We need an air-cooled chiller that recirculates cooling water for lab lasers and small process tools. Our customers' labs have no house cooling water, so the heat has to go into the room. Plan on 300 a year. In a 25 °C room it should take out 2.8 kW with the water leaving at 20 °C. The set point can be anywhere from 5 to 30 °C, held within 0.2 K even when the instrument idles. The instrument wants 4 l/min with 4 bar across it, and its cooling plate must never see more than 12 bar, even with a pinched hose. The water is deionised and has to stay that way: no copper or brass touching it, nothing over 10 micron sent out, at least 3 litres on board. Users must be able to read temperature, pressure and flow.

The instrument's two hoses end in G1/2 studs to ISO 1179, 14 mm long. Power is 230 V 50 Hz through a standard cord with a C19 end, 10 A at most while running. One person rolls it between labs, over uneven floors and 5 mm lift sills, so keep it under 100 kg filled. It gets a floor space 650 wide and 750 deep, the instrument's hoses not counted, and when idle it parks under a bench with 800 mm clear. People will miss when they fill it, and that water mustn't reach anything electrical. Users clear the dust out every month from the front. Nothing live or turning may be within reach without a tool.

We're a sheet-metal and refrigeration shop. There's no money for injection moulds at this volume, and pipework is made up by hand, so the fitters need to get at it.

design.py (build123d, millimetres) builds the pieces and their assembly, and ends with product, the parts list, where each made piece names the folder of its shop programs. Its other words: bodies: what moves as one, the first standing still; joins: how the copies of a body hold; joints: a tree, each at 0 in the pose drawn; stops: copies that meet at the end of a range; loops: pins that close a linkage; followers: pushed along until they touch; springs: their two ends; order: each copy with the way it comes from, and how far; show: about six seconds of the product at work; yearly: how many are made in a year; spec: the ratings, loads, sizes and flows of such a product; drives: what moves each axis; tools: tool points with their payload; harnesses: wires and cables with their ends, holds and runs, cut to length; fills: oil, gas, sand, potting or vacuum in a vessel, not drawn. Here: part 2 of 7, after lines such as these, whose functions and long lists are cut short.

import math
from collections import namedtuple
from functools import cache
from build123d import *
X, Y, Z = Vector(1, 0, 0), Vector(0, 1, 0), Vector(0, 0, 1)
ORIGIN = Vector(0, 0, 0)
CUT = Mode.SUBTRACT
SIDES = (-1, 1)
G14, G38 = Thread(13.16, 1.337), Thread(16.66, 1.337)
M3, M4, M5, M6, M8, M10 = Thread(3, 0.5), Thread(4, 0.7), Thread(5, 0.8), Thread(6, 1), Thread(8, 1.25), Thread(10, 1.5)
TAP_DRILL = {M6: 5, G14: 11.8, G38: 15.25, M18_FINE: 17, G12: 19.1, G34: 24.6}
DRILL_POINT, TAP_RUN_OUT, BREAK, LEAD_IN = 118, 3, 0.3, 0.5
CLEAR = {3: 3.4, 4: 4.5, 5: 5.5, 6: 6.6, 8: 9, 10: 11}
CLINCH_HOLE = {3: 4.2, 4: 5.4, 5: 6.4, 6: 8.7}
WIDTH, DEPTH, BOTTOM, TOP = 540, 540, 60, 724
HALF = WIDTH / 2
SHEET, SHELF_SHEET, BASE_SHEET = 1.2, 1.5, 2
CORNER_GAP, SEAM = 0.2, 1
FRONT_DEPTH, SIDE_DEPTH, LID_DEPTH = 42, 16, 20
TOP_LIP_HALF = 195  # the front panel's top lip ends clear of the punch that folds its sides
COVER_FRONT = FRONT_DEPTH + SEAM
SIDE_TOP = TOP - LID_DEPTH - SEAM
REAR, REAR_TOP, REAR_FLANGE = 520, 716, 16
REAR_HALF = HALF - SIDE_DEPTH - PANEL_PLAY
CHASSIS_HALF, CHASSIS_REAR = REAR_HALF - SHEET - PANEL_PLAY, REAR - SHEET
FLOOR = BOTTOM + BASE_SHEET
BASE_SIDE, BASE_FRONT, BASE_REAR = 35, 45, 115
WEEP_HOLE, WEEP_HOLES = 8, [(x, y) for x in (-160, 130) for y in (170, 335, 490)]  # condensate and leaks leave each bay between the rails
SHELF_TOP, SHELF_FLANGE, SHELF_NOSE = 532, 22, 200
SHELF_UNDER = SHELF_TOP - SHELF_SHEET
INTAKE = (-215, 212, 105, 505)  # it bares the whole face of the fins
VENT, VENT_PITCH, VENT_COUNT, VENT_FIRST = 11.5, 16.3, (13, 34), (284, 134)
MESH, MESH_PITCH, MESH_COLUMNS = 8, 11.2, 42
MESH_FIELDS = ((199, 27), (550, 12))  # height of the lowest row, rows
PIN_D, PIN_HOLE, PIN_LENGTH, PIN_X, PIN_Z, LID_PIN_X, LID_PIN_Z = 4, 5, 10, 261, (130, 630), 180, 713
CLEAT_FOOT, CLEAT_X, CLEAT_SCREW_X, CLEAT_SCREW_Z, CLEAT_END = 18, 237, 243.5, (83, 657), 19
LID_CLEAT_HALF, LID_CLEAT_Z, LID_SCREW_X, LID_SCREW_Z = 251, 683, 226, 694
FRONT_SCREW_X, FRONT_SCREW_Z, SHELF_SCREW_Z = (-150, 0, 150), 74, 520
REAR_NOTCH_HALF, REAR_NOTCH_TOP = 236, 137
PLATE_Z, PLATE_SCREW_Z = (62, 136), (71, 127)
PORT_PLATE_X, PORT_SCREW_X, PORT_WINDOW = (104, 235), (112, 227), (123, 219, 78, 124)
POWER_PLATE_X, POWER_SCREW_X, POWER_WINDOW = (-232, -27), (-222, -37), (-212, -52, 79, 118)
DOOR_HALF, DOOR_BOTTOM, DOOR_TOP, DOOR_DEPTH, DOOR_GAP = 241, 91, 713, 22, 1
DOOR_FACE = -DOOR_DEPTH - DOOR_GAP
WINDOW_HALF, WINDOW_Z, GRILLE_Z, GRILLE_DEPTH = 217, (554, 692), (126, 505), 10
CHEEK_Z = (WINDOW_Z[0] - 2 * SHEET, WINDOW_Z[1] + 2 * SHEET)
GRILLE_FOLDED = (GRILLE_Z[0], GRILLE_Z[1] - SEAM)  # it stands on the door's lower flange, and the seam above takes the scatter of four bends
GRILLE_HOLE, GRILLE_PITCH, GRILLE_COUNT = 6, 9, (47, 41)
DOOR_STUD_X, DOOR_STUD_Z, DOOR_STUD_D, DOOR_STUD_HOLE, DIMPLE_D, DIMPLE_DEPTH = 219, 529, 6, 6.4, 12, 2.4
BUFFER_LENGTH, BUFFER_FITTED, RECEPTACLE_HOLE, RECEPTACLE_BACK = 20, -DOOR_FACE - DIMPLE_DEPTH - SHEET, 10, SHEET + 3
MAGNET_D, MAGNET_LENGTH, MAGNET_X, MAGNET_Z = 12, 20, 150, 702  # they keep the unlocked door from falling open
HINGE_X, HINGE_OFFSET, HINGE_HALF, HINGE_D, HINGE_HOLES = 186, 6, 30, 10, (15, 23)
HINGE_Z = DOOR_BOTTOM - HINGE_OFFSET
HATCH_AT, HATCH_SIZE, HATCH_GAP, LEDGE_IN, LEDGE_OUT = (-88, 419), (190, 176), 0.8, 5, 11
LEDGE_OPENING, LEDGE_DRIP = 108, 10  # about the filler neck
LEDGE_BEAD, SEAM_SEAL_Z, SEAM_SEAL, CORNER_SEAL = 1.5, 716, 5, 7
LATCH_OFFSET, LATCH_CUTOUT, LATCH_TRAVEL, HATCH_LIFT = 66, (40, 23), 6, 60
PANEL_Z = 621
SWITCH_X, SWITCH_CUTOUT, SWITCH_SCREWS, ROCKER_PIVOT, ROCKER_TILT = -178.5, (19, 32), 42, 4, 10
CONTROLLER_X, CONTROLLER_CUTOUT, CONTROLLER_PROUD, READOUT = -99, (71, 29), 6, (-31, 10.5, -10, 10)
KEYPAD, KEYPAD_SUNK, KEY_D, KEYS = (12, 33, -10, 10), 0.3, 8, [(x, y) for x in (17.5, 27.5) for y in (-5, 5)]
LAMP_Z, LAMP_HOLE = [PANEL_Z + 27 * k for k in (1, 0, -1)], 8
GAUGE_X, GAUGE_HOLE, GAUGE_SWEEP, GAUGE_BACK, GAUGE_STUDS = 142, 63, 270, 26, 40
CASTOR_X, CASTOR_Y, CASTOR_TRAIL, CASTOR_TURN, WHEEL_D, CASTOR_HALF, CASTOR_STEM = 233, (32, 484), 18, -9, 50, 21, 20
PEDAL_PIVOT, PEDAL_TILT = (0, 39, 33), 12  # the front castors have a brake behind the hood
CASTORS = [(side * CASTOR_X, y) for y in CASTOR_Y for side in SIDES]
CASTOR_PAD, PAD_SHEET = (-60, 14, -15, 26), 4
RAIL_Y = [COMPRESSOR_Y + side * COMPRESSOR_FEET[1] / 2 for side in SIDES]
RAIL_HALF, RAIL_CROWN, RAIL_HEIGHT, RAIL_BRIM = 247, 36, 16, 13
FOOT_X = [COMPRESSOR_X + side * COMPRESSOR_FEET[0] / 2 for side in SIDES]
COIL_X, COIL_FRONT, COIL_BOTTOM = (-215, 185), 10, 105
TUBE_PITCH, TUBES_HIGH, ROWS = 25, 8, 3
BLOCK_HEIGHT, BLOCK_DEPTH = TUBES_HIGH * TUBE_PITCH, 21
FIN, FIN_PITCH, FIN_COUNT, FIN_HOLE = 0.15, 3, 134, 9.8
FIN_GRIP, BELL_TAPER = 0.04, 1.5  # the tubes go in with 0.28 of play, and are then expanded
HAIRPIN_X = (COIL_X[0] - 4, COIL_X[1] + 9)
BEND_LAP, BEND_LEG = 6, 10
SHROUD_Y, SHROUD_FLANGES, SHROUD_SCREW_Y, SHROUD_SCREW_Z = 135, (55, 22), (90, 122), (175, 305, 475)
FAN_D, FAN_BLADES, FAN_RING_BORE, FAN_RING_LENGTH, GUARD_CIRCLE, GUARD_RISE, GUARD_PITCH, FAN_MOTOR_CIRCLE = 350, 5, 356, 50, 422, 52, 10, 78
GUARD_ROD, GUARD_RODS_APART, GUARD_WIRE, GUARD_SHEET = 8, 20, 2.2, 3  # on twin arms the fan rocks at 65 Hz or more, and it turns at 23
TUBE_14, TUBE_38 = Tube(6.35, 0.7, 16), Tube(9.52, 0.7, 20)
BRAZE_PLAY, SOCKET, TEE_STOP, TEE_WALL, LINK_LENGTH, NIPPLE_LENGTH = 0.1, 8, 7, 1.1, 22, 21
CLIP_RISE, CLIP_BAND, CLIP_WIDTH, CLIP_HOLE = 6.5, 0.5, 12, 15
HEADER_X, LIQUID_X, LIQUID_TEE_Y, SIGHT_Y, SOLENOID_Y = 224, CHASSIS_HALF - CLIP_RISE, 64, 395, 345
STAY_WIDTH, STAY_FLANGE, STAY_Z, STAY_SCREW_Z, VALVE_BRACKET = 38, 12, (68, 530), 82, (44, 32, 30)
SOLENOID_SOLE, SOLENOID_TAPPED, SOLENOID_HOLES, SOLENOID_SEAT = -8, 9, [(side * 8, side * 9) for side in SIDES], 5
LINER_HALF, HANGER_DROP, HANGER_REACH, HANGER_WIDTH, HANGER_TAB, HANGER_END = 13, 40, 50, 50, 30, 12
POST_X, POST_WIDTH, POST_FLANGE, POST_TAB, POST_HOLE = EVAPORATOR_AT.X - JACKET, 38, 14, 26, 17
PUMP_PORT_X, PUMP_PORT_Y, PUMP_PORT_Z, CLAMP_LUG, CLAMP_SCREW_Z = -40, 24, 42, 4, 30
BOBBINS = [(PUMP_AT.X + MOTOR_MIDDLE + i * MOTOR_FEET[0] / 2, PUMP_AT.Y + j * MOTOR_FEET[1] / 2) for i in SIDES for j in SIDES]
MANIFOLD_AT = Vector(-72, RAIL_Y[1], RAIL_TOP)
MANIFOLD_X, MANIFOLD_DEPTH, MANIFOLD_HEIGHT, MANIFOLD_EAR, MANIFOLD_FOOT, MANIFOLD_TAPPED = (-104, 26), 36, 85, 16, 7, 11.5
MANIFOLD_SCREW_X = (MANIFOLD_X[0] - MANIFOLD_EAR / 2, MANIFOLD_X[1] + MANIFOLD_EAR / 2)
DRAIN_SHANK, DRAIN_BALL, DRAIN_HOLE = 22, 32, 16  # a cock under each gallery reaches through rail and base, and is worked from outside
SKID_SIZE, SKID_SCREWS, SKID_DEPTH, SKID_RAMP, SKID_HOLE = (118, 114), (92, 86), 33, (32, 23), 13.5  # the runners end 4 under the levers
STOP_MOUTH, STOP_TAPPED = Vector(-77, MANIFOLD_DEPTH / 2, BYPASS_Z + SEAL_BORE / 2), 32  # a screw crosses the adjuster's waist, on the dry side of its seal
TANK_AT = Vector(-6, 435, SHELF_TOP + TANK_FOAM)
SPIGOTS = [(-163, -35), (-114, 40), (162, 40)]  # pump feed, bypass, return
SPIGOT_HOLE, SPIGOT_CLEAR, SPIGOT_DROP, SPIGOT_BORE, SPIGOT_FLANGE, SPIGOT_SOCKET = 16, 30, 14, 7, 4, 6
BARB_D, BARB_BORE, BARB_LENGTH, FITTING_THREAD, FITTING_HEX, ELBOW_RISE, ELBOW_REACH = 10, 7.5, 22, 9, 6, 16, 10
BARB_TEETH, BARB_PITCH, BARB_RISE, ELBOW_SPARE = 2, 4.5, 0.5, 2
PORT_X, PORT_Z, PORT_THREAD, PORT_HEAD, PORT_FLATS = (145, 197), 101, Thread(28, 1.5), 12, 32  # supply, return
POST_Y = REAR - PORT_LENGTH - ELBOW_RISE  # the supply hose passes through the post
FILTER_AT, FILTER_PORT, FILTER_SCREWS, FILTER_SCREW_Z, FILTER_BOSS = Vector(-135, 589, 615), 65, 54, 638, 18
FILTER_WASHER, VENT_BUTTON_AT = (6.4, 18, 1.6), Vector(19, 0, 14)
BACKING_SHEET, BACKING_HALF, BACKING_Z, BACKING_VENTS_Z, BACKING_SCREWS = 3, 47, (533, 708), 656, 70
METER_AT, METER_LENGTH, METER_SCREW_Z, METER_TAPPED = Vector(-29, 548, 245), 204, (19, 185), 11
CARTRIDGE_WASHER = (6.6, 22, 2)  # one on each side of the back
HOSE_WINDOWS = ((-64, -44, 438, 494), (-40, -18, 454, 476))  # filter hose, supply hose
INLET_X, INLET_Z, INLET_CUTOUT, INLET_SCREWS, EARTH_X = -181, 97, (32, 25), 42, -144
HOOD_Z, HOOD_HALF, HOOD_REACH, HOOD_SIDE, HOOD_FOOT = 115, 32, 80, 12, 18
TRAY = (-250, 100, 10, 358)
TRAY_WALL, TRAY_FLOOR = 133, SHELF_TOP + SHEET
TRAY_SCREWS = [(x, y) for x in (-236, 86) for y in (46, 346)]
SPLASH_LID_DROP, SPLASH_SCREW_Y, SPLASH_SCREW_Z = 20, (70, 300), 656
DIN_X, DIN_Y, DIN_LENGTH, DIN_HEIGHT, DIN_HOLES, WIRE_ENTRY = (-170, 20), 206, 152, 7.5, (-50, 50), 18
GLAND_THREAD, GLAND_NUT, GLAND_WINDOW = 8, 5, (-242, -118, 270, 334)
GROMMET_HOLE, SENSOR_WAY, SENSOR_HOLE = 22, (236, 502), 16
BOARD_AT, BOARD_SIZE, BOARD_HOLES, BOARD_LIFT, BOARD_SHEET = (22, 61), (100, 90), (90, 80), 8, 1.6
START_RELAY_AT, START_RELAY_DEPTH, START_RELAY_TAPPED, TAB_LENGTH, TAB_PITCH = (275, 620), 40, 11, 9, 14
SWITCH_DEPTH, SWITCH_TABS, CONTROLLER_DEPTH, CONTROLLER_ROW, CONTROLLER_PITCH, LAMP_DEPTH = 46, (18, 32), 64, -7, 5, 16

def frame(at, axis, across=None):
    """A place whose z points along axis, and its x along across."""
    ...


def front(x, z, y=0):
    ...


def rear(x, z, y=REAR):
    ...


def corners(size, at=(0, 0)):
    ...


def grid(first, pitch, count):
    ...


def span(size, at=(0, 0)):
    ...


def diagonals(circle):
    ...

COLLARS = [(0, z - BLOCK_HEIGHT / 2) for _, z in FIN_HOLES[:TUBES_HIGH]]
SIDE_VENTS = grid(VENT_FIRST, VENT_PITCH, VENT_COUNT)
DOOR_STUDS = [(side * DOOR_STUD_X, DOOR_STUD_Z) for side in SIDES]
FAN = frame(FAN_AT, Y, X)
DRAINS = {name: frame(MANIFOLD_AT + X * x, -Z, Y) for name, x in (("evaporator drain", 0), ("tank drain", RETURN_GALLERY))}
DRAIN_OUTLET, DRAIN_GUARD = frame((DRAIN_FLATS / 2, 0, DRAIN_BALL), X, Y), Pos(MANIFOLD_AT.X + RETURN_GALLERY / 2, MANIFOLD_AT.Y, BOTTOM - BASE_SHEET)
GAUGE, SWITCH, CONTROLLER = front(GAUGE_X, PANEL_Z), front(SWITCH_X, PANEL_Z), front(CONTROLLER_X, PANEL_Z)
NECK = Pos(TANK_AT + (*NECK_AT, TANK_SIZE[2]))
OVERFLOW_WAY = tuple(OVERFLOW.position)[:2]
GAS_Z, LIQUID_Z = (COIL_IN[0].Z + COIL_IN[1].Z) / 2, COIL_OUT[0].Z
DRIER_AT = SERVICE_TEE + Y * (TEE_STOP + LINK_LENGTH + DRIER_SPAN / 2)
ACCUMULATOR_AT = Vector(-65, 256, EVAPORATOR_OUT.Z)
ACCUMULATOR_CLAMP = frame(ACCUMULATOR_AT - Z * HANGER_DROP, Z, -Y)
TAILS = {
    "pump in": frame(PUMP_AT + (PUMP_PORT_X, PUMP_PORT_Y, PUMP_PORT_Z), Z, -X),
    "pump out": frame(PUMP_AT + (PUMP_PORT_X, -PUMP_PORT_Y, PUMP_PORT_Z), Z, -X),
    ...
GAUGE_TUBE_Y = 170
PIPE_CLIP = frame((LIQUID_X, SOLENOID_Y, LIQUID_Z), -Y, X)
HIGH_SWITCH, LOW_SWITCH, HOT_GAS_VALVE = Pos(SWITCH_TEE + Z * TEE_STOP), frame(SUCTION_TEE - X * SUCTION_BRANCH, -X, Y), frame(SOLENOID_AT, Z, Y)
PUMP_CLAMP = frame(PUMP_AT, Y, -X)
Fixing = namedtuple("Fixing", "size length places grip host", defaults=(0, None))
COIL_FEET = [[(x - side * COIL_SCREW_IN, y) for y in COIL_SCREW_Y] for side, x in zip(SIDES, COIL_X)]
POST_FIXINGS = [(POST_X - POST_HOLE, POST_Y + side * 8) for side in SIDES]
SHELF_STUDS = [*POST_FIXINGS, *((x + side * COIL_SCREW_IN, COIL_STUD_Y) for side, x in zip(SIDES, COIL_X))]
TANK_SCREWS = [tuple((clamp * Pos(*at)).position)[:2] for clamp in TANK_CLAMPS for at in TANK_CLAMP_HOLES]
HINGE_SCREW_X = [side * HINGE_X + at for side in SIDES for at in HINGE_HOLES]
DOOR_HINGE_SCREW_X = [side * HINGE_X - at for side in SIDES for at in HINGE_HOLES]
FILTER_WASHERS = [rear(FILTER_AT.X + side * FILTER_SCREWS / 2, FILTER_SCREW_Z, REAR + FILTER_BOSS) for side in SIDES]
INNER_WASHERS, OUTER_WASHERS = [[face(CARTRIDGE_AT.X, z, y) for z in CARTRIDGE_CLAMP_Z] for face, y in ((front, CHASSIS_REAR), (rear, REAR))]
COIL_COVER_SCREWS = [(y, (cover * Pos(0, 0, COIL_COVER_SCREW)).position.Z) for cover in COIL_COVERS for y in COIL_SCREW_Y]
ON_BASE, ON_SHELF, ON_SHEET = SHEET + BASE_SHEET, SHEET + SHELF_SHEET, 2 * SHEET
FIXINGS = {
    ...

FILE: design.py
    "lid": Fixing(4, 8, [rear(side * LID_SCREW_X, LID_SCREW_Z, REAR + SHEET) for side in SIDES], ON_SHEET, "Rear panel-1"),
    "coil left": Fixing(5, 10, [frame((*at, BOTTOM), -Z) for at in COIL_FEET[0]], ON_BASE, "Left end sheet-1"),
    "coil right": Fixing(5, 10, [frame((*at, BOTTOM), -Z) for at in COIL_FEET[1]], ON_BASE, "Right end sheet-1"),
    "casing left": Fixing(4, 8, [frame((COIL_X[0] + SHEET, *at), X) for at in COIL_COVER_SCREWS], ON_SHEET, "Left end sheet-1"),
    "casing right": Fixing(4, 8, [frame((COIL_X[1] - SHEET, *at), -X) for at in COIL_COVER_SCREWS], ON_SHEET, "Right end sheet-1"),
    "shroud left": Fixing(4, 8, [frame((COIL_X[0] - ON_SHEET, SHROUD_SCREW_Y[0], z), -X) for z in SHROUD_SCREW_Z], ON_SHEET, "Left end sheet-1"),
    "shroud right": Fixing(4, 8, [frame((COIL_X[1] + SHEET, SHROUD_SCREW_Y[1], z), X) for z in SHROUD_SCREW_Z], ON_SHEET, "Fan shroud-1"),
    "fan guard": Fixing(5, 10, [FAN * Pos(*at, GUARD_SHEET) for at in diagonals(GUARD_CIRCLE)], GUARD_SHEET + SHEET, "Fan shroud-1"),
    "fan motor": Fixing(5, 10, [FAN * Pos(*at, GUARD_RISE + GUARD_SHEET) for at in diagonals(FAN_MOTOR_CIRCLE)]),
    "post": Fixing(4, 8, [frame((*at, BOTTOM), -Z) for at in POST_FIXINGS], ON_BASE, "Evaporator post-1"),
    "stay to base": Fixing(4, 8, [frame((CHASSIS_HALF + SHEET, SOLENOID_Y, STAY_SCREW_Z), X)], ON_BASE, "Base-1"),
    "stay to shelf": Fixing(4, 8, [frame((CHASSIS_HALF + SHEET, SOLENOID_Y, SHELF_SCREW_Z), X)], ON_SHELF, "Shelf-1"),
    "pipe clip": Fixing(4, 8, [PIPE_CLIP * frame((CLIP_RISE + SHEET, CLIP_HOLE, 0), X)]),
    "hot gas valve": Fixing(4, 8, [HOT_GAS_VALVE * frame((*at, SOLENOID_SOLE - BASE_SHEET), -Z) for at in SOLENOID_HOLES]),
    "adjuster stop": Fixing(6, 30, [frame(MANIFOLD_AT + STOP_MOUTH, Y)]),
    "bobbins": Fixing(6, 8, [frame((*at, BOTTOM), -Z) for at in BOBBINS]),
    "pump clamp": Fixing(4, 16, [PUMP_CLAMP * frame((0, -CLAMP_LUG, CLAMP_SCREW_Z), -Y)]),
    "drier": Fixing(6, 8, [frame((DRIER_AT.X, DRIER_AT.Y, BOTTOM), -Z)]),
    "accumulator": Fixing(6, 8, [ACCUMULATOR_CLAMP * frame(-Y * (HANGER_REACH + BASE_SHEET), -Y)]),
    "drain guard": Fixing(5, 10, [DRAIN_GUARD * frame(at, -Z) for at in corners(SKID_SCREWS)], 2 * BASE_SHEET, "Base-1"),
    "manifold": Fixing(5, 16, [Pos(MANIFOLD_AT + (x, 0, MANIFOLD_FOOT)) for x in MANIFOLD_SCREW_X], MANIFOLD_FOOT + BASE_SHEET, "Rear rail-1"),
    "tank": Fixing(4, 8, [Pos(*at, SHELF_TOP + SHEET) for at in TANK_SCREWS], ON_SHELF, "Shelf-1"),
    "tray": Fixing(4, 8, [Pos(*at, TRAY_FLOOR) for at in TRAY_SCREWS], ON_SHELF, "Shelf-1"),
    "mounting rail": Fixing(4, 8, [Pos(x + at, DIN_Y, TRAY_FLOOR + 1) for x in DIN_X for at in DIN_HOLES], 1 + SHEET, "Electrical tray-1"),
    "splash lid left": Fixing(4, 8, [frame((TRAY[0] - SHEET, y, SPLASH_SCREW_Z), -X) for y in SPLASH_SCREW_Y], ON_SHEET, "Electrical tray-1"),
    "splash lid right": Fixing(4, 8, [frame((TRAY[1] + SHEET, y, SPLASH_SCREW_Z), X) for y in SPLASH_SCREW_Y], ON_SHEET, "Electrical tray-1"),
    "board": Fixing(3, 6, [Pos(*at, SHELF_TOP + BOARD_LIFT + BOARD_SHEET) for at in corners(BOARD_HOLES, BOARD_AT)]),
    "start relay": Fixing(4, 10, [frame((TRAY[1], *START_RELAY_AT), X)]),
    "switch": Fixing(3, 6, [SWITCH * Pos(0, side * SWITCH_SCREWS / 2) for side in SIDES]),
    "hinges": Fixing(3, 6, [rear(x, HINGE_Z, SHEET) for x in HINGE_SCREW_X]),
    "door hinges": Fixing(3, 6, [Pos(x, -HINGE_OFFSET, DOOR_BOTTOM + SHEET) for x in DOOR_HINGE_SCREW_X]),
    "mains inlet": Fixing(3, 8, [rear(INLET_X + side * INLET_SCREWS / 2, INLET_Z, REAR + 3) for side in SIDES], 3 + SHEET, "Power plate-1"),
    "earth": Fixing(4, 20, [rear(EARTH_X, INLET_Z)], SHEET, "Power plate-1"),
    "filter": Fixing(6, 30, [washer * Pos(0, 0, FILTER_WASHER[2]) for washer in FILTER_WASHERS], FILTER_WASHER[2] + FILTER_BOSS + SHEET + BACKING_SHEET, "Filter backing-1"),
    "meter": Fixing(4, 10, [front(METER_AT.X, METER_AT.Z + z, CHASSIS_REAR) for z in METER_SCREW_Z]),
    "cartridge": Fixing(6, 12, [washer * Pos(0, 0, CARTRIDGE_WASHER[2]) for washer in INNER_WASHERS]),
}

# Sheet pieces lie on their own XY plane, most of them from z = 0 to their thickness; these are their places.
BASE, SHELF, TRAY_PLACE, LID = Pos(0, 0, BOTTOM), Pos(0, 0, SHELF_UNDER), Pos(0, 0, SHELF_TOP), Pos(0, 0, TOP - SHEET)
FRONT_PANEL, DOOR, REAR_PANEL, SHROUD = front(0, 0, SHEET), front(0, 0, DOOR_FACE + SHEET), front(0, 0, REAR), front(0, 0, SHROUD_Y)
LEFT_SIDE, RIGHT_SIDE = [frame((side * HALF, 0, 0), X, Y) for side in SIDES]
LEFT_END, RIGHT_END = [frame((x, 0, 0), X, Y) for x in COIL_X]
POST = frame((POST_X - SHEET, POST_Y, 0), X, Y)
STAY, BRACKET = frame((CHASSIS_HALF, SOLENOID_Y, 0), X, Y), Pos(CHASSIS_HALF, SOLENOID_Y, GAS_Z + SOLENOID_SOLE - BASE_SHEET)
RAILS = [Pos(0, y, FLOOR) for y in RAIL_Y]
HANGER = Pos(ACCUMULATOR_AT.X - HANGER_REACH - BASE_SHEET, ACCUMULATOR_AT.Y, SHELF_UNDER - BASE_SHEET)
SIDE_CLEATS = [frame((side * (HALF - SHEET), REAR + SHEET, sum(CLEAT_SCREW_Z) / 2), Z * side, X * side) for side in SIDES]
LID_CLEAT = frame((0, REAR, TOP - SHEET), X, Y)
SPLASH_LID, BACKING = TRAY_PLACE * Pos(0, 0, TRAY_WALL + SHEET), REAR_PANEL * Pos(0, 0, SHEET)


# ---------------------------------------------------------------- features, each added to the piece being built


def block(x0, x1, y0, y1, z0, z1, corner=0, mode=Mode.ADD):
    """A rectangle, with round corners if given, extruded along z."""
    with BuildSketch(Plane.XY.offset(z0)) as outline:
        with Locations(((x0 + x1) / 2, (y0 + y1) / 2)):
            if corner:
                RectangleRounded(abs(x1 - x0), abs(y1 - y0), corner)
            else:
                Rectangle(abs(x1 - x0), abs(y1 - y0))
    extrude(outline.sketch, z1 - z0, mode=mode)


def boss(d, start, end, at=ORIGIN, axis=Z, mode=Mode.ADD):
    """A cylinder from start to end, measured from at along axis."""
    add(Solid.make_cylinder(d / 2, abs(end - start), Plane(Vector(at) + axis * min(start, end), z_dir=axis)), mode=mode)


def bore(d, start, end, at=ORIGIN, axis=Z):
    boss(d, start, end, at, axis, CUT)


def holes(d, points, start, end):
    add([Solid.make_cylinder(d / 2, end - start, Plane((*at, start))) for at in points], mode=CUT)


def hexagon(flats, start, end, plane=Plane.XY, mode=Mode.ADD):
    with BuildSketch(plane.offset(start)) as outline:
        RegularPolygon(flats / 2, 6, major_radius=False)
    extrude(outline.sketch, end - start, mode=mode)


def rounded(points, radii):
    """The lines and arcs through points, with a radius for each corner between the ends."""
    points, edges = [Vector(p) for p in points], []
    last = points[0]
    for before, corner, after, radius in zip(points, points[1:], points[2:], radii):
        inward, onward = (corner - before).normalized(), (after - corner).normalized()
        half_turn = math.radians(inward.get_angle(onward)) / 2
        start, end = corner - inward * radius * math.tan(half_turn), corner + onward * radius * math.tan(half_turn)
        if (start - last).length > 1e-6:
            edges.append(Edge.make_line(last, start))
        if radius:
            edges.append(Edge.make_three_point_arc(start, corner + (onward - inward).normalized() * radius * (1 / math.cos(half_turn) - 1), end))
        last = end
    return [*edges, Edge.make_line(last, points[-1])]


def outline_of(points):
    """A face on XY through (x, y) or (x, y, corner radius); the first corner is sharp."""
    return Face(Wire(rounded([p[:2] for p in (*points, points[0])], [p[2] if len(p) > 2 else 0 for p in points[1:]])))


def turned(*profile, place=Location(), mode=Mode.ADD):
    """A profile of (r, z) or (r, z, corner radius), revolved about z."""
    add(place * Solid.revolve(Plane.XZ * outline_of(profile), 360, Axis.Z), mode=mode)


def drilled(d, depth, mouth, way):
    """A blind hole that ends in the drill's point."""
    tip = depth + d / 2 / math.tan(math.radians(DRILL_POINT / 2))
    turned((0, 0), (d / 2, 0), (d / 2, depth), (0, tip), place=frame(mouth, way), mode=CUT)


def countersunk(d, depth, mouth, way, lead=BREAK):
    """A bore with a flat floor and a lead-in."""
    turned((0, 0), (d / 2 + lead, 0), (d / 2, lead), (d / 2, depth), (0, depth), place=frame(mouth, way), mode=CUT)


def tapped(thread, depth, mouth, way):
    drilled(TAP_DRILL[thread], depth + TAP_RUN_OUT, mouth, way)
    countersunk(thread.d, depth, mouth, way)


def pilot(d, length, shoulder=0):
    """A spigot under a shoulder, with a lead-in."""
    end = shoulder - length
    turned((0, end), (d / 2 - LEAD_IN, end), (d / 2, end + LEAD_IN), (d / 2, shoulder), (0, shoulder))


def collar(d, start, end):
    """A cylinder whose edge at end is broken."""
    turned((0, start), (d / 2, start), (d / 2, end - math.copysign(BREAK, end - start)), (d / 2 - BREAK, end), (0, end))


def prism(face, start, end, plane=Plane.XY, mode=Mode.ADD):
    extrude(plane.offset(start) * face, end - start, dir=plane.z_dir, mode=mode)


def swept(points, d, radii, inside=0, mode=Mode.ADD):
    """A rod or tube round the corners in points."""
    with BuildSketch(Plane(points[0], z_dir=Vector(points[1]) - Vector(points[0]))) as section:
        Circle(d / 2)
        if inside:
            Circle(inside / 2, mode=CUT)
    sweep(section.sketch, Wire(rounded(points, radii)), mode=mode)


def bent_tube(points, tube, radii=None):
    """A tube that starts at the origin."""
    swept([p - points[0] for p in points], tube.d, radii or [tube.radius] * len(points), tube.d - 2 * tube.wall)


def taut_band(large, small, apart, t, width):
    """A band of thickness t, drawn taut round a cylinder about z and a smaller one that lies apart from it along y."""
    slope = math.asin((large - small) / 2 / apart)
    with BuildSketch() as section:
        for grown, mode in ((t, Mode.ADD), (0, CUT)):
            a, b = large / 2 + grown, small / 2 + grown
            near, far = [[(side * r * math.cos(slope), y + r * math.sin(slope)) for side in SIDES] for r, y in ((a, 0), (b, apart))]
            with BuildLine():
                ThreePointArc(near[0], (0, -a), near[1])
                Line(near[1], far[1])
                ThreePointArc(far[1], (0, apart + b), far[0])
                Line(far[0], near[0])
            make_face(mode=mode)
    extrude(section.sketch, width / 2, both=True)


def folded_section(points, t):
    """The section of a sheet that lies on the left of a line with square corners."""
    points = [Vector(p) for p in points]
    ways = [(b - a).normalized() for a, b in zip(points, points[1:])]
    lefts = [Z.cross(way) * t for way in ways]
    other = [points[0] + lefts[0], *(p + a + b for p, a, b in zip(points[1:], lefts, lefts[1:])), points[-1] + lefts[-1]]
    radii = [2 * t if a.cross(b).Z > 0 else t for a, b in zip(ways, ways[1:])]
    return Face(Wire([*rounded(points, radii), Edge.make_line(points[-1], other[-1]), *rounded(other, [3 * t - r for r in radii]), Edge.make_line(other[0], points[0])]))


def flange(out, at, start, end, t, height, lap=0, lip=0):
    """A flange on the edge that faces out, its outside at the coordinate at, bent from start to end along the edge.
    It rises by height, or falls if that is negative; its leg runs on by lap to close the corners, and may end in a lip turned inward."""
    along, up, high = (Y if out.X else X), Z * math.copysign(1, height), abs(height)
    plane = Plane(Vector(abs(out.X), abs(out.Y)) * at + along * (start + end) / 2 + Z * t * (height < 0), x_dir=out, z_dir=out.cross(up))
    half = (end - start) / 2
    section = folded_section([(-3 * t, 0), (0, 0), (0, high)] + [(-lip, high)] * bool(lip), t)
    prism(section, -half, half, plane)
    if lap:
        leg_end = high - 2 * t * bool(lip)
        prism(outline_of([(-t, 2 * t), (0, 2 * t), (0, leg_end), (-t, leg_end)]), -half - lap, half + lap, plane)


def tray(x0, x1, y0, y1, t, left=0, right=0, near=0, far=0, lips=(0, 0, 0, 0), lapped=True):
    """A flat with flanges of the given heights, to outside sizes; if lapped, left and right cover the edges of near and far."""
    a, b, c, d = x0 + 2 * t * bool(left), x1 - 2 * t * bool(right), y0 + 2 * t * bool(near), y1 - 2 * t * bool(far)
    block(a, b, c, d, 0, t)
    side_lap, end_lap = (1 + lapped) * t * bool(near and far), (t - CORNER_GAP) * bool(left and right)
    edges = ((-X, x0, c, d, left, side_lap), (X, x1, c, d, right, side_lap), (-Y, y0, a, b, near, end_lap), (Y, y1, a, b, far, end_lap))
    for (out, at, start, end, height, lap), lip in zip(edges, lips):
        if height:
            flange(out, at, start, end, t, height, lap, lip)


def flanged_window(half, y0, y1, t, near, far):
    """An opening with its near and far edges turned in, and a relief of one thickness at each end of them."""
    block(-half - t, half + t, y0 - 2 * t, y1 + 2 * t, 0, t, mode=CUT)
    flange(Y, y0, -half, half, t, near)
    flange(-Y, y1, -half, half, t, far)


def square_holes(size, points, t):
    punch = Solid.make_box(size, size, t + 2, Plane((-size / 2, -size / 2, -1)))
    add([Pos(*at) * punch for at in points], mode=CUT)


def screw_holes(place, *fixings, clinch=False, d=None):
    """Clearance holes, or holes for clinch nuts, for those fixings in the sheet that lies at place."""
    into = place.inverse()
    punches = []
    for fixing in (FIXINGS[name] for name in fixings):
        size = d or (CLINCH_HOLE if clinch else CLEAR)[fixing.size]
        punches += [Solid.make_cylinder(size / 2, fixing.length + 4, Plane(into * head * Pos(0, 0, -fixing.length))) for head in fixing.places]
    add(punches, mode=CUT)


def barb(place):
    """A spigot for 10 mm hose, from its root along z; the clip sits behind its teeth."""
    r, end = BARB_D / 2, BARB_LENGTH
    roots = [end - k * BARB_PITCH for k in range(BARB_TEETH, 0, -1)]
    teeth = [point for z in roots for point in ((r, z), (r + BARB_RISE, z + BARB_RISE), (r + BARB_RISE, z + 2 * BARB_RISE))]
    turned((0, 0), (r, 0), *teeth, (r - BREAK, end), (0, end), place=place)


def tabs(points, start, end):
    """Flat tabs for 6.3 push-on terminals."""
    for at in points:
        block(*span((6.3, 0.8), at), start, end)


def unit_gland(mouth, flats):
    """The gland of a bought unit, up to its mouth."""
    hexagon(flats, -12, -4, Plane(mouth))
    turned((0, -20), (flats / 2 - 1, -20), (flats / 2 - 1, 0, 3), (0, 0), place=Pos(mouth))


def abreast(count, pitch):
    return [(k - (count - 1) / 2) * pitch for k in range(count)]


def braze_socket(tube, stop, axis, at=ORIGIN):
    """A copper stub from at, with a socket whose bottom lies stop along axis."""
    boss(tube.d + 1.8, 0, stop + SOCKET, at, axis)
    bore(tube.d + BRAZE_PLAY, stop, stop + SOCKET, at, axis)


# ---------------------------------------------------------------- chassis and covers


def make_base():
    with BuildPart() as part:
        tray(-CHASSIS_HALF, CHASSIS_HALF, SHEET, CHASSIS_REAR, BASE_SHEET, BASE_SIDE, BASE_SIDE, BASE_FRONT, BASE_REAR, lapped=False)
        for x0, x1, z0, z1 in (PORT_WINDOW, POWER_WINDOW):
            block(x0, x1, CHASSIS_REAR - BASE_SHEET, CHASSIS_REAR, z0 - BOTTOM, z1 - BOTTOM, mode=CUT)
        holes(CLEAR[10], CASTORS, 0, BASE_SHEET)
        holes(DRAIN_HOLE, [(cock.position.X, cock.position.Y) for cock in DRAINS.values()], 0, BASE_SHEET)
        holes(WEEP_HOLE, WEEP_HOLES, 0, BASE_SHEET)
        holes(GROMMET_HOLE, [OVERFLOW_WAY], 0, BASE_SHEET)
        screw_holes(BASE, "coil left", "coil right", "post", "bobbins", "drier")
        screw_holes(BASE, "front to base", "rear to base", "port plate", "power plate", "sides low", "stay to base", "drain guard", clinch=True)
        for side in SIDES:  # room for the heads of the hinge screws
            x0, x1 = side * HINGE_X + HINGE_HOLES[0] - 5, side * HINGE_X + HINGE_HOLES[1] + 5
            block(x0, x1, SHEET, ON_BASE, HINGE_Z - BOTTOM - 5, HINGE_Z - BOTTOM + 5, mode=CUT)
    return part.part


def make_castor_pad():
    half = PAD_SHEET / 2
    with BuildPart() as part:
        block(*CASTOR_PAD, -half, half, corner=4)
        bore(CLEAR[10], -half, half)
    return part.part


def hat_rail():
    crown, brim = RAIL_CROWN / 2 - BASE_SHEET, RAIL_CROWN / 2 + RAIL_BRIM
    under = RAIL_HEIGHT - BASE_SHEET
    section = folded_section([(-brim, 0), (-crown, 0), (-crown, under), (crown, under), (crown, 0), (brim, 0)], BASE_SHEET)
    prism(section, -RAIL_HALF, RAIL_HALF, Plane.YZ)
    holes(CLEAR[8], [(x, 0) for x in FOOT_X], under, RAIL_HEIGHT)


def make_front_rail():
    with BuildPart() as part:
        hat_rail()
    return part.part


def make_rear_rail():
    with BuildPart() as part:
        hat_rail()
        screw_holes(RAILS[1], "manifold", clinch=True)
        holes(DRAIN_HOLE, [(cock.position.X, 0) for cock in DRAINS.values()], RAIL_HEIGHT - BASE_SHEET, RAIL_HEIGHT)
    return part.part


def make_shelf():
    t, bend = SHELF_SHEET, 2 * SHELF_SHEET
    with BuildPart() as part:
        tray(-CHASSIS_HALF, CHASSIS_HALF, 14, CHASSIS_REAR, t, left=-SHELF_FLANGE, right=-SHELF_FLANGE, far=-SHELF_FLANGE)
        block(-SHELF_NOSE, SHELF_NOSE, SHEET + bend, 14, 0, t)
        flange(-Y, SHEET, -SHELF_NOSE, SHELF_NOSE, t, -SHELF_FLANGE)
        holes(SPIGOT_CLEAR, [(TANK_AT.X + x, TANK_AT.Y + y) for x, y in SPIGOTS], 0, t)
        block(*GLAND_WINDOW, 0, t, corner=6, mode=CUT)
        holes(SENSOR_HOLE, [SENSOR_WAY], 0, t)
        holes(GROMMET_HOLE, [OVERFLOW_WAY], 0, t)
        holes(10, [(GAUGE_X, GAUGE_TUBE_Y)], 0, t)
        holes(M4.d, SHELF_STUDS, 0, t)
        screw_holes(SHELF, "mounting rail", d=10)
        screw_holes(SHELF, "front to shelf", "rear to shelf", "under the filter", "stay to shelf", "tank", "tray", clinch=True)
    return part.part

def make_front_panel():
    lip_z = SHEET - FRONT_DEPTH
    with BuildPart() as part:
        tray(-HALF, HALF, BOTTOM, TOP, SHEET, left=-FRONT_DEPTH, right=-FRONT_DEPTH, far=-FRONT_DEPTH, lips=(SIDE_DEPTH, SIDE_DEPTH, 0, 0))
        block(-TOP_LIP_HALF - SHEET, TOP_LIP_HALF + SHEET, TOP - SHEET, TOP, lip_z, lip_z + 2 * SHEET, mode=CUT)
        flange(Y, TOP, -TOP_LIP_HALF, TOP_LIP_HALF, SHEET, -FRONT_DEPTH, lip=LID_DEPTH)
        for side in SIDES:
            block(side * (HALF - SHEET), side * HALF, TOP - 2 * SHEET, TOP, lip_z + 2 * SHEET, -SHEET)
            holes(PIN_HOLE, [*((side * PIN_X, z) for z in PIN_Z), (side * LID_PIN_X, LID_PIN_Z)], lip_z, lip_z + SHEET)
        block(*INTAKE, 0, SHEET, mode=CUT)
        block(*span(SWITCH_CUTOUT, (SWITCH_X, PANEL_Z)), 0, SHEET, mode=CUT)
        block(*span(CONTROLLER_CUTOUT, (CONTROLLER_X, PANEL_Z)), 0, SHEET, mode=CUT)  # the standard 71 x 29 cut-out
        holes(LAMP_HOLE, [(0, z) for z in LAMP_Z], 0, SHEET)
        holes(GAUGE_HOLE, [(GAUGE_X, PANEL_Z)], 0, SHEET)  # EN 837-1, size 63
        screw_holes(FRONT_PANEL, "front to base", "front to shelf", "switch", "hinges")
        holes(RECEPTACLE_HOLE, DOOR_STUDS, 0, SHEET)
    return part.part


def rear_vents():
    """The square holes of the back, less those that would run into a screw's land or a hose window."""
    lands = [span((14, 14), (head.position.X, head.position.Z)) for name in ("filter", "meter", "cartridge") for head in FIXINGS[name].places]
    reach = MESH / 2 + 1.5
    first_x = -(MESH_COLUMNS - 1) * MESH_PITCH / 2
    field = [at for z, rows in MESH_FIELDS for at in grid((first_x, z), MESH_PITCH, (MESH_COLUMNS, rows))]
    return [(x, z) for x, z in field if not any(x0 - reach < x < x1 + reach and z0 - reach < z < z1 + reach for x0, x1, z0, z1 in (*lands, *HOSE_WINDOWS))]


def make_rear_panel():
    with BuildPart() as part:
        tray(-REAR_HALF, REAR_HALF, BOTTOM, REAR_TOP, SHEET, left=REAR_FLANGE, right=REAR_FLANGE, far=REAR_FLANGE)
        block(-REAR_NOTCH_HALF, REAR_NOTCH_HALF, BOTTOM, REAR_NOTCH_TOP, 0, SHEET, mode=CUT)
        for window in HOSE_WINDOWS:
            block(*window, 0, SHEET, mode=CUT)
        screw_holes(REAR_PANEL, "rear to base", "rear to shelf", "under the filter", "sides low", "filter", "meter", "cartridge")
        screw_holes(REAR_PANEL, "sides high", "lid", clinch=True)
        square_holes(MESH, rear_vents(), SHEET)
    return part.part


def make_filter_backing():
    """It leads a hand's torque on the filter's bowl past the mesh, to the shelf and the back's top flange."""
    with BuildPart() as part:
        block(FILTER_AT.X - BACKING_HALF, FILTER_AT.X + BACKING_HALF, *BACKING_Z, 0, BACKING_SHEET, corner=3)
        screw_holes(BACKING, "filter", clinch=True)
        square_holes(MESH, [(x, z) for x, z in rear_vents() if abs(x - FILTER_AT.X) < BACKING_HALF and z > BACKING_VENTS_Z], BACKING_SHEET)
    return part.part


def make_port_plate():
    with BuildPart() as part:
        block(*PORT_PLATE_X, *PLATE_Z, 0, SHEET, corner=2)
        holes(PORT_THREAD.d + 0.5, [(x, PORT_Z) for x in PORT_X], 0, SHEET)
        screw_holes(REAR_PANEL, "port plate")
    return part.part


def make_power_plate():
    with BuildPart() as part:
        block(*POWER_PLATE_X, *PLATE_Z, 0, SHEET, corner=2)
        block(*span(INLET_CUTOUT, (INLET_X, INLET_Z)), 0, SHEET, corner=2, mode=CUT)  # for an IEC 60320 C20 inlet
        holes(GROMMET_HOLE, [(TAILS[name].position.X, TAILS[name].position.Z) for name in ("side out", "side in")], 0, SHEET)
        screw_holes(REAR_PANEL, "power plate")
        screw_holes(REAR_PANEL, "mains inlet", "earth", clinch=True)
    return part.part


def make_plug_hood():
    """It keeps what drips off the lid's back edge and the filter from the mains plug."""
    with BuildPart() as part:
        tray(-HOOD_HALF, HOOD_HALF, 0, HOOD_REACH, SHEET, left=-HOOD_SIDE, right=-HOOD_SIDE, near=HOOD_FOOT)
    return part.part


@cache
def make_left_side():
    with BuildPart() as part:
        tray(COVER_FRONT, DEPTH, BOTTOM, SIDE_TOP, SHEET, *[SIDE_DEPTH] * 4)
        for z in PIN_Z:
            bore(PIN_D + 0.1, 0, SHEET, (COVER_FRONT, z, HALF - PIN_X), X)
        square_holes(VENT, SIDE_VENTS, SHEET)
    return part.part


def make_right_side():
    with BuildPart() as part:
        add(make_left_side().mirror(Plane.XY))
    return part.part


def make_side_cleat():
    """An angle, spot welded inside a side, that the rear screws draw against the back."""
    inner, half = HALF - SHEET, (CLEAT_SCREW_Z[1] - CLEAT_SCREW_Z[0]) / 2
    with BuildPart() as part:
        prism(folded_section([(0, -CLEAT_FOOT), (0, 0), (CLEAT_X - inner, 0)], SHEET), -half - CLEAT_END, half + CLEAT_END)
        for side in SIDES:
            bore(CLEAR[4], -SHEET, 0, (CLEAT_SCREW_X - inner, 0, side * half), Y)
    return part.part


def make_top_cover():
    with BuildPart() as part:
        tray(-HALF, HALF, COVER_FRONT, DEPTH, SHEET, *[-LID_DEPTH] * 4)
        block(*span([size + 2 * HATCH_GAP for size in HATCH_SIZE], HATCH_AT), 0, SHEET, corner=1, mode=CUT)
        for side in SIDES:
            bore(PIN_D + 0.1, 0, SHEET, (side * LID_PIN_X, COVER_FRONT, LID_PIN_Z - TOP + SHEET), Y)
    return part.part


def make_top_cleat():
    with BuildPart() as part:
        prism(folded_section([(CLEAT_FOOT - 2, 0), (0, 0), (0, LID_CLEAT_Z - TOP + SHEET)], SHEET), -LID_CLEAT_HALF, LID_CLEAT_HALF)
        screw_holes(LID_CLEAT, "lid")
    return part.part


def make_locating_pin():
    with BuildPart() as part:
        add(make_pin(PIN_D, PIN_LENGTH))
        boss(10, -1.2, 0)
    return part.part


def make_hatch_ledge():
    """Its opening lies wholly over the spill tray, and has a drip edge at front and back."""
    near, far = [NECK.position.Y - HATCH_AT[1] + side * LEDGE_OPENING / 2 for side in SIDES]
    with BuildPart() as part:
        block(*span([size + 2 * LEDGE_OUT for size in HATCH_SIZE]), 0, SHEET, corner=3)
        flanged_window(HATCH_SIZE[0] / 2 - LEDGE_IN - SHEET, near, far, SHEET, -LEDGE_DRIP, -LEDGE_DRIP)
    return part.part


def make_hatch_sealant():
    """A bead round the ledge, under the top cover."""
    with BuildPart() as part:
        for bead, mode in ((LEDGE_BEAD, Mode.ADD), (0, CUT)):
            block(*span([size + 2 * (LEDGE_OUT + bead) for size in HATCH_SIZE]), 0, SHEET, corner=3 + bead, mode=mode)
    return part.part


def make_seam_seal():
    """Foam as squeezed between the front panel's top lip and the top cover, above the pins."""
    with BuildPart() as part:
        block(-TOP_LIP_HALF, TOP_LIP_HALF, 0, SEAM, 0, SEAM_SEAL)
    return part.part


def make_corner_seal():
    """Thicker foam under the front panel's top edge, from the end of its top lip to its side lip."""
    half = (HALF - SIDE_DEPTH - TOP_LIP_HALF) / 2
    with BuildPart() as part:
        block(-half, half, -CORNER_SEAL, 0, 0, TOP - SHEET - SEAM_SEAL_Z)
    return part.part


def make_hatch():
    with BuildPart() as part:
        block(*span(HATCH_SIZE), 0, SHEET, corner=1)
        for side in SIDES:
            block(*span(LATCH_CUTOUT, (side * LATCH_OFFSET, 0)), 0, SHEET, mode=CUT)
    return part.part


def make_latch_body():
    with BuildPart() as part:
        block(-23, 23, -14, 14, 0, 2.5, corner=2)
        chamfer(part.edges().group_by(Axis.Z)[-1], 1)
        block(*span(LATCH_CUTOUT), -12, 0)
        for side in SIDES:  # snap barbs under the hatch
            wall = side * LATCH_CUTOUT[1] / 2
            prism(outline_of([(wall, -SHEET), (wall + side * 0.5, -SHEET), (wall, -5)]), -8, 8, Plane.YZ)
        block(-18, 20, -10, 10, -10.5, -1.3, mode=CUT)
        block(-15, 12, -9, 9, -1.3, 2.5, mode=CUT)
    return part.part


def make_latch_slide():
    with BuildPart() as part:
        block(-18 + LATCH_TRAVEL, 14, -9.8, 9.8, -10.4, -1.4)
        block(-9, 12, -8.3, 8.3, -9, 0, corner=1.5, mode=CUT)
        prism(outline_of([(14, -7), (26, -7), (29, -4), (29, -3), (14, -3)]), -7.8, 7.8, Plane.XZ)
    return part.part


def make_door_frame():
    top, floor = DIMPLE_D / 2, -DIMPLE_DEPTH
    with BuildPart() as part:
        tray(-DOOR_HALF, DOOR_HALF, DOOR_BOTTOM, DOOR_TOP, SHEET, *[-DOOR_DEPTH] * 4)
        flanged_window(WINDOW_HALF, *WINDOW_Z, SHEET, -DOOR_DEPTH, -DOOR_DEPTH / 2)  # a short upper flange lets the punch into the top rail
        flanged_window(WINDOW_HALF, *GRILLE_Z, SHEET, -GRILLE_DEPTH, -GRILLE_DEPTH)
        for at in DOOR_STUDS:  # dimples for the studs' heads
            place = Pos(*at)
            turned((0, floor), (top, floor), (top + DIMPLE_DEPTH, 0), (0, 0), place=place)
            turned((0, floor), (top, floor), (top + DIMPLE_DEPTH, 0), (0, 0), place=place * Pos(0, 0, SHEET), mode=CUT)
        holes(DOOR_STUD_HOLE, DOOR_STUDS, floor, SHEET)
        screw_holes(DOOR, "door hinges")
    return part.part


def make_window_cheek():
    """A strip that stands in the bend reliefs and closes one end of the instrument window."""
    with BuildPart() as part:
        block(0, DOOR_DEPTH, 0, CHEEK_Z[1] - CHEEK_Z[0], 0, SHEET)
    return part.part


def grille_holes():
    first = [middle - (count - 1) * GRILLE_PITCH / 2 for middle, count in zip((0, sum(GRILLE_FOLDED) / 2), GRILLE_COUNT)]
    return grid(first, GRILLE_PITCH, GRILLE_COUNT)


def make_grille():
    with BuildPart() as part:
        tray(-WINDOW_HALF, WINDOW_HALF, *GRILLE_FOLDED, SHEET, *[-GRILLE_DEPTH] * 4)
        holes(GRILLE_HOLE, grille_holes(), -1, SHEET + 1)
    return part.part


def make_door_stud():
    """Locked as drawn: its blade lies across the receptacle's slot."""
    r, head = DOOR_STUD_D / 2, BUFFER_FITTED + SHEET
    with BuildPart() as part:
        turned((0, -RECEPTACLE_BACK - 3), (r - 1, -RECEPTACLE_BACK - 3), (r, -RECEPTACLE_BACK - 1.5), (r, -RECEPTACLE_BACK), (0, -RECEPTACLE_BACK))
        block(-r, r, -1.3, 1.3, -RECEPTACLE_BACK - 3, 0, mode=Mode.INTERSECT)
        turned((0, -RECEPTACLE_BACK), (1.25, -RECEPTACLE_BACK), (1.25, 0.5), (r, 2), (r, head), (5, head), (5, head + 0.6), (3.4, head + 2.4, 4), (2, head + 2.8), (0, head + 2.8))
        hexagon(3, head + 0.8, head + 2.8, mode=CUT)
    return part.part


def make_door_buffer():  # it also keeps the stud in the open door
    with BuildPart() as part:
        boss(12, 0, BUFFER_LENGTH)
        bore(DOOR_STUD_D - 0.3, 0, BUFFER_LENGTH)
    return part.part


def make_door_magnet():
    with BuildPart() as part:
        boss(MAGNET_D, 0, MAGNET_LENGTH)
    return part.part


def make_stud_receptacle():
    with BuildPart() as part:
        boss(RECEPTACLE_HOLE - 0.4, -SHEET, -0.2)
        boss(15, -RECEPTACLE_BACK, -SHEET)
        block(*span((2.8, DOOR_STUD_D + 1)), -RECEPTACLE_BACK, 0, mode=CUT)
        for side in SIDES:  # stops for the blade
            block(side * 1.35, side * 4, -side * 1.35, -side * 4, -RECEPTACLE_BACK - 3, -RECEPTACLE_BACK)
    return part.part


def hinge_knuckle():
    """Half a lift-off hinge along z, its flat toward +x."""
    r = HINGE_D / 2
    turned((0, 0.2), (r, 0.2), (r, HINGE_HALF, 4.5), (0, HINGE_HALF))
    block(0, HINGE_OFFSET, -3.5, 3.5, 0.2, HINGE_HALF - 3)
    for z in HINGE_HOLES:
        bore(M3.d, 0, HINGE_OFFSET, Z * z, X)


def make_hinge_socket():
    with BuildPart() as part:
        hinge_knuckle()
        bore(5.1, 0, 12)
    return part.part


def make_hinge_pin():
    with BuildPart() as part:
        hinge_knuckle()
        boss(5, -11, 1)
    return part.part


def make_castor_stem():
    with BuildPart() as part:
        boss(M10.d, 0, CASTOR_STEM)
        hexagon(17, -4, 0)
        turned((0, -4), (5, -4), (5, -24), (6, -24), (6, -27), (0, -27))
    return part.part


def make_castor_hood():
    """About the swivel axis, on the floor; the wheels trail toward +y."""
    r, axle = WHEEL_D / 2, Vector(0, CASTOR_TRAIL, WHEEL_D / 2)
    with BuildPart() as part:
        boss(WHEEL_D + 5, 2 - CASTOR_HALF, CASTOR_HALF - 2, axle, X)
        fillet(part.edges().filter_by(GeomType.CIRCLE), 1)
        block(-30, 30, -30, 60, -5, 11, mode=CUT)
        for side in SIDES:
            bore(WHEEL_D + 2, side * 8, side * CASTOR_HALF, axle, X)
        boss(15.5, r, BOTTOM - 4)
        turned((0, -4), (5.1, -4), (5.1, -23.9), (6.1, -23.9), (6.1, -27.1), (0, -27.1), place=Pos(0, 0, BOTTOM), mode=CUT)
        bore(8.2, -9, 9, axle, X)
        bore(12, -4.2, 4.2, PEDAL_PIVOT, X)
        bore(3.1, -7, 7, PEDAL_PIVOT, X)
    return part.part


def make_castor_pedal():
    with BuildPart() as part:
        boss(11, -4, 4, axis=X)
        boss(3, -6.8, 6.8, axis=X)
        block(-4, 4, 0, 12, -2.5, 2.5)
        block(-9, 9, 10, 24, -1.5, 2.5, corner=3)
    return part.part


def make_castor_wheels():
    r = WHEEL_D / 2
    with BuildPart() as part:
        for side in SIDES:
            turned((0, 0), (4, 0), (4, 8.3), (r, 8.3, 1), (r, CASTOR_HALF - 2, 2), (r - 5, CASTOR_HALF - 1), (0, CASTOR_HALF), place=frame(ORIGIN, X * side))
    return part.part


# ---------------------------------------------------------------- instruments


def make_main_switch():
    with BuildPart() as part:
        block(*span([size - 0.2 for size in SWITCH_CUTOUT]), -SHEET, 0.6)
        block(-17, 17, -25, 25, -SWITCH_DEPTH, -SHEET, corner=2)
        block(-7.7, 7.7, -14.5, 14.5, -11, 0.6, mode=CUT)
        bore(3.1, -9, 9, -Z * ROCKER_PIVOT, X)
        holes(M3.d, [(0, side * SWITCH_SCREWS / 2) for side in SIDES], -8, 0)
        tabs(corners(SWITCH_TABS), -SWITCH_DEPTH - TAB_LENGTH, -SWITCH_DEPTH)
    return part.part


def make_switch_rocker():
    with BuildPart() as part:
        prism(outline_of([(-12.5, -3), (12.5, -3), (13, 8.5, 1), (0, 6, 30), (-13, 8.5, 1)]), -7.5, 7.5, Plane.YZ)
        boss(3, -8.8, 8.8, axis=X)
    return part.part


def make_controller():
    with BuildPart() as part:
        with BuildSketch() as face:
            with BuildLine():
                for side in SIDES:
                    ThreePointArc((-38.5, side * 15.8), (0, side * 17.5), (38.5, side * 15.8))
                    ThreePointArc((side * 38.5, -15.8), (side * 39, 0), (side * 38.5, 15.8))
            make_face()
            fillet(face.vertices(), 3.5)
        extrude(amount=CONTROLLER_PROUD)
        chamfer(part.edges().group_by(Axis.Z)[-1], 3)
        block(*READOUT, CONTROLLER_PROUD - 1, CONTROLLER_PROUD, corner=1.5, mode=CUT)
        block(*KEYPAD, CONTROLLER_PROUD - KEYPAD_SUNK, CONTROLLER_PROUD, corner=0.5, mode=CUT)
        block(*span([size - 0.2 for size in CONTROLLER_CUTOUT]), -56, 0)
        block(*span((62, 12), (0, CONTROLLER_ROW)), -CONTROLLER_DEPTH, -56)  # screw terminals
        holes(3, [(x, CONTROLLER_ROW) for x in abreast(12, CONTROLLER_PITCH)], -CONTROLLER_DEPTH, -57)
    return part.part


def make_controller_window():
    with BuildPart() as part:
        block(*READOUT, 0, 0.8, corner=1.5)
    return part.part


def make_controller_key():
    with BuildPart() as part:
        boss(KEY_D, 0, 1.2)
        fillet(part.edges().group_by(Axis.Z)[-1], 0.6)
    return part.part


def make_controller_clip():
    with BuildPart() as part:
        block(*span([size + 7 for size in CONTROLLER_CUTOUT]), -10, 0, corner=2)
        block(*span([size - 0.2 for size in CONTROLLER_CUTOUT]), -10, 0, mode=CUT)
    return part.part


def make_lamp_holder():
    r = LAMP_HOLE / 2
    with BuildPart() as part:
        turned((3.2, -12), (r, -12), (r, -4), (r + 0.4, -SHEET), (r, -SHEET), (r, 0), (5.7, 0), (5, 1.8), (3.2, 1.8))
    return part.part


def make_lamp():
    with BuildPart() as part:
        turned((0, -LAMP_DEPTH), (3.2, -LAMP_DEPTH), (3.2, 1.8), (3.6, 1.8), (3.6, 4.6, 2.5), (0, 4.6))
    return part.part


def make_gauge_case():
    back = -GAUGE_BACK
    with BuildPart() as part:
        turned((0, back), (31.3, back, 2), (31.3, 0), (34, 0), (34, 6, 3.5), (28.5, 6), (27.5, 4), (29, 4), (29, 2), (27.5, 2), (27.5, -4), (0, -4))
        block(-7, 7, -7, 7, back - 10, back)
        boss(G14.d, back - 21, back - 10)  # G1/4 B, EN 837-1
        bore(2.5, back - 21, back)
        bore(2.1, -10, -4)
        for side in SIDES:
            boss(M4.d, back - 10, back, (side * GAUGE_STUDS / 2, 0))
    return part.part


def make_gauge_dial():
    with BuildPart() as part:
        boss(55, 0, 1)
        bore(3, 0, 1)
        with BuildSketch(Plane.XY.offset(1)):
            with PolarLocations(23.5, 12, -45, GAUGE_SWEEP, endpoint=True):
                Rectangle(5, 0.7)
            with PolarLocations(24.8, 56, -45, GAUGE_SWEEP, endpoint=True):
                Rectangle(2.4, 0.35)
        extrude(amount=-0.2, mode=CUT)
        for side in SIDES:
            boss(3.4, 1, 1.7, (side * 4.5, -13))
    return part.part


def make_gauge_pointer():
    with BuildPart() as part:
        prism(outline_of([(23, -0.25), (23, 0.25), (-4, 1.2), (-10, 2.4), (-10, -2.4), (-4, -1.2)]), -0.8, -0.3)
        boss(5.5, -1, 0.4)
        boss(2, -10, -1)
    return part.part


def make_gauge_window():
    with BuildPart() as part:
        boss(58, 0, 2)
    return part.part


def make_gauge_clamp():
    depth = GAUGE_BACK + 1
    with BuildPart() as part:
        prism(folded_section([(35, -SHEET), (35, -depth), (-35, -depth), (-35, -SHEET)], 1.5), -14, 14, Plane.XZ)
        bore(21, -depth - 2, -depth)
        holes(CLEAR[4], [(side * GAUGE_STUDS / 2, 0) for side in SIDES], -depth - 2, -depth)
    return part.part


# ---------------------------------------------------------------- condenser and fan


def make_fin_block():
    """Plate fins along z, each with collars that reach the next; turned end for end, it gives the middle row its stagger."""
    length, on_end = (FIN_COUNT - 1) * FIN_PITCH + FIN, (Align.CENTER, Align.CENTER, Align.MIN)
    with BuildPart() as part:
        with Locations(*[Z * k * FIN_PITCH for k in range(FIN_COUNT)]):
            Box(BLOCK_DEPTH, BLOCK_HEIGHT, FIN, align=on_end)
        with Locations(*COLLARS):
            Cylinder(FIN_HOLE / 2 + FIN, length, align=on_end)
        holes(FIN_HOLE, COLLARS, -1, length + 1)
    return part.part


def u_tube(tube, leg, start=0):
    """Two legs along z from start, a tube pitch apart along x."""
    r = TUBE_PITCH / 2
    with BuildLine(Plane.XZ) as path:
        Line((-r, start), (-r, leg))
        ThreePointArc((-r, leg), (0, leg + r), (r, leg))
        Line((r, leg), (r, start))
    with BuildSketch(Plane.XY.offset(start)) as section:
        with Locations((-r, 0)):
            Circle(tube.d / 2)
            Circle(tube.d / 2 - tube.wall, mode=CUT)
    sweep(section.sketch, path.line)


def make_hairpin():
    """As set: a bullet has expanded each leg into fins and end sheets, and belled its mouth. The wall keeps its section."""
    leg, r = HAIRPIN_X[1] - HAIRPIN_X[0], TUBE_38.d / 2
    wall, plain = r ** 2 - (r - TUBE_38.wall) ** 2, leg - 1
    bell, expanded = math.sqrt((r + BRAZE_PLAY / 2) ** 2 + wall), (FIN_HOLE + FIN_GRIP) / 2
    outside = [(bell, 0), (bell, BEND_LAP), (expanded, BEND_LAP + BELL_TAPER), (expanded, plain - BELL_TAPER), (r, plain)]
    with BuildPart() as part:
        u_tube(TUBE_38, leg, plain)
        for side in SIDES:
            turned(*outside, *((math.sqrt(x ** 2 - wall), z) for x, z in reversed(outside)), place=Pos(side * TUBE_PITCH / 2, 0))
    return part.part


def make_return_bend():
    with BuildPart() as part:
        u_tube(TUBE_38, BEND_LEG)
    return part.part
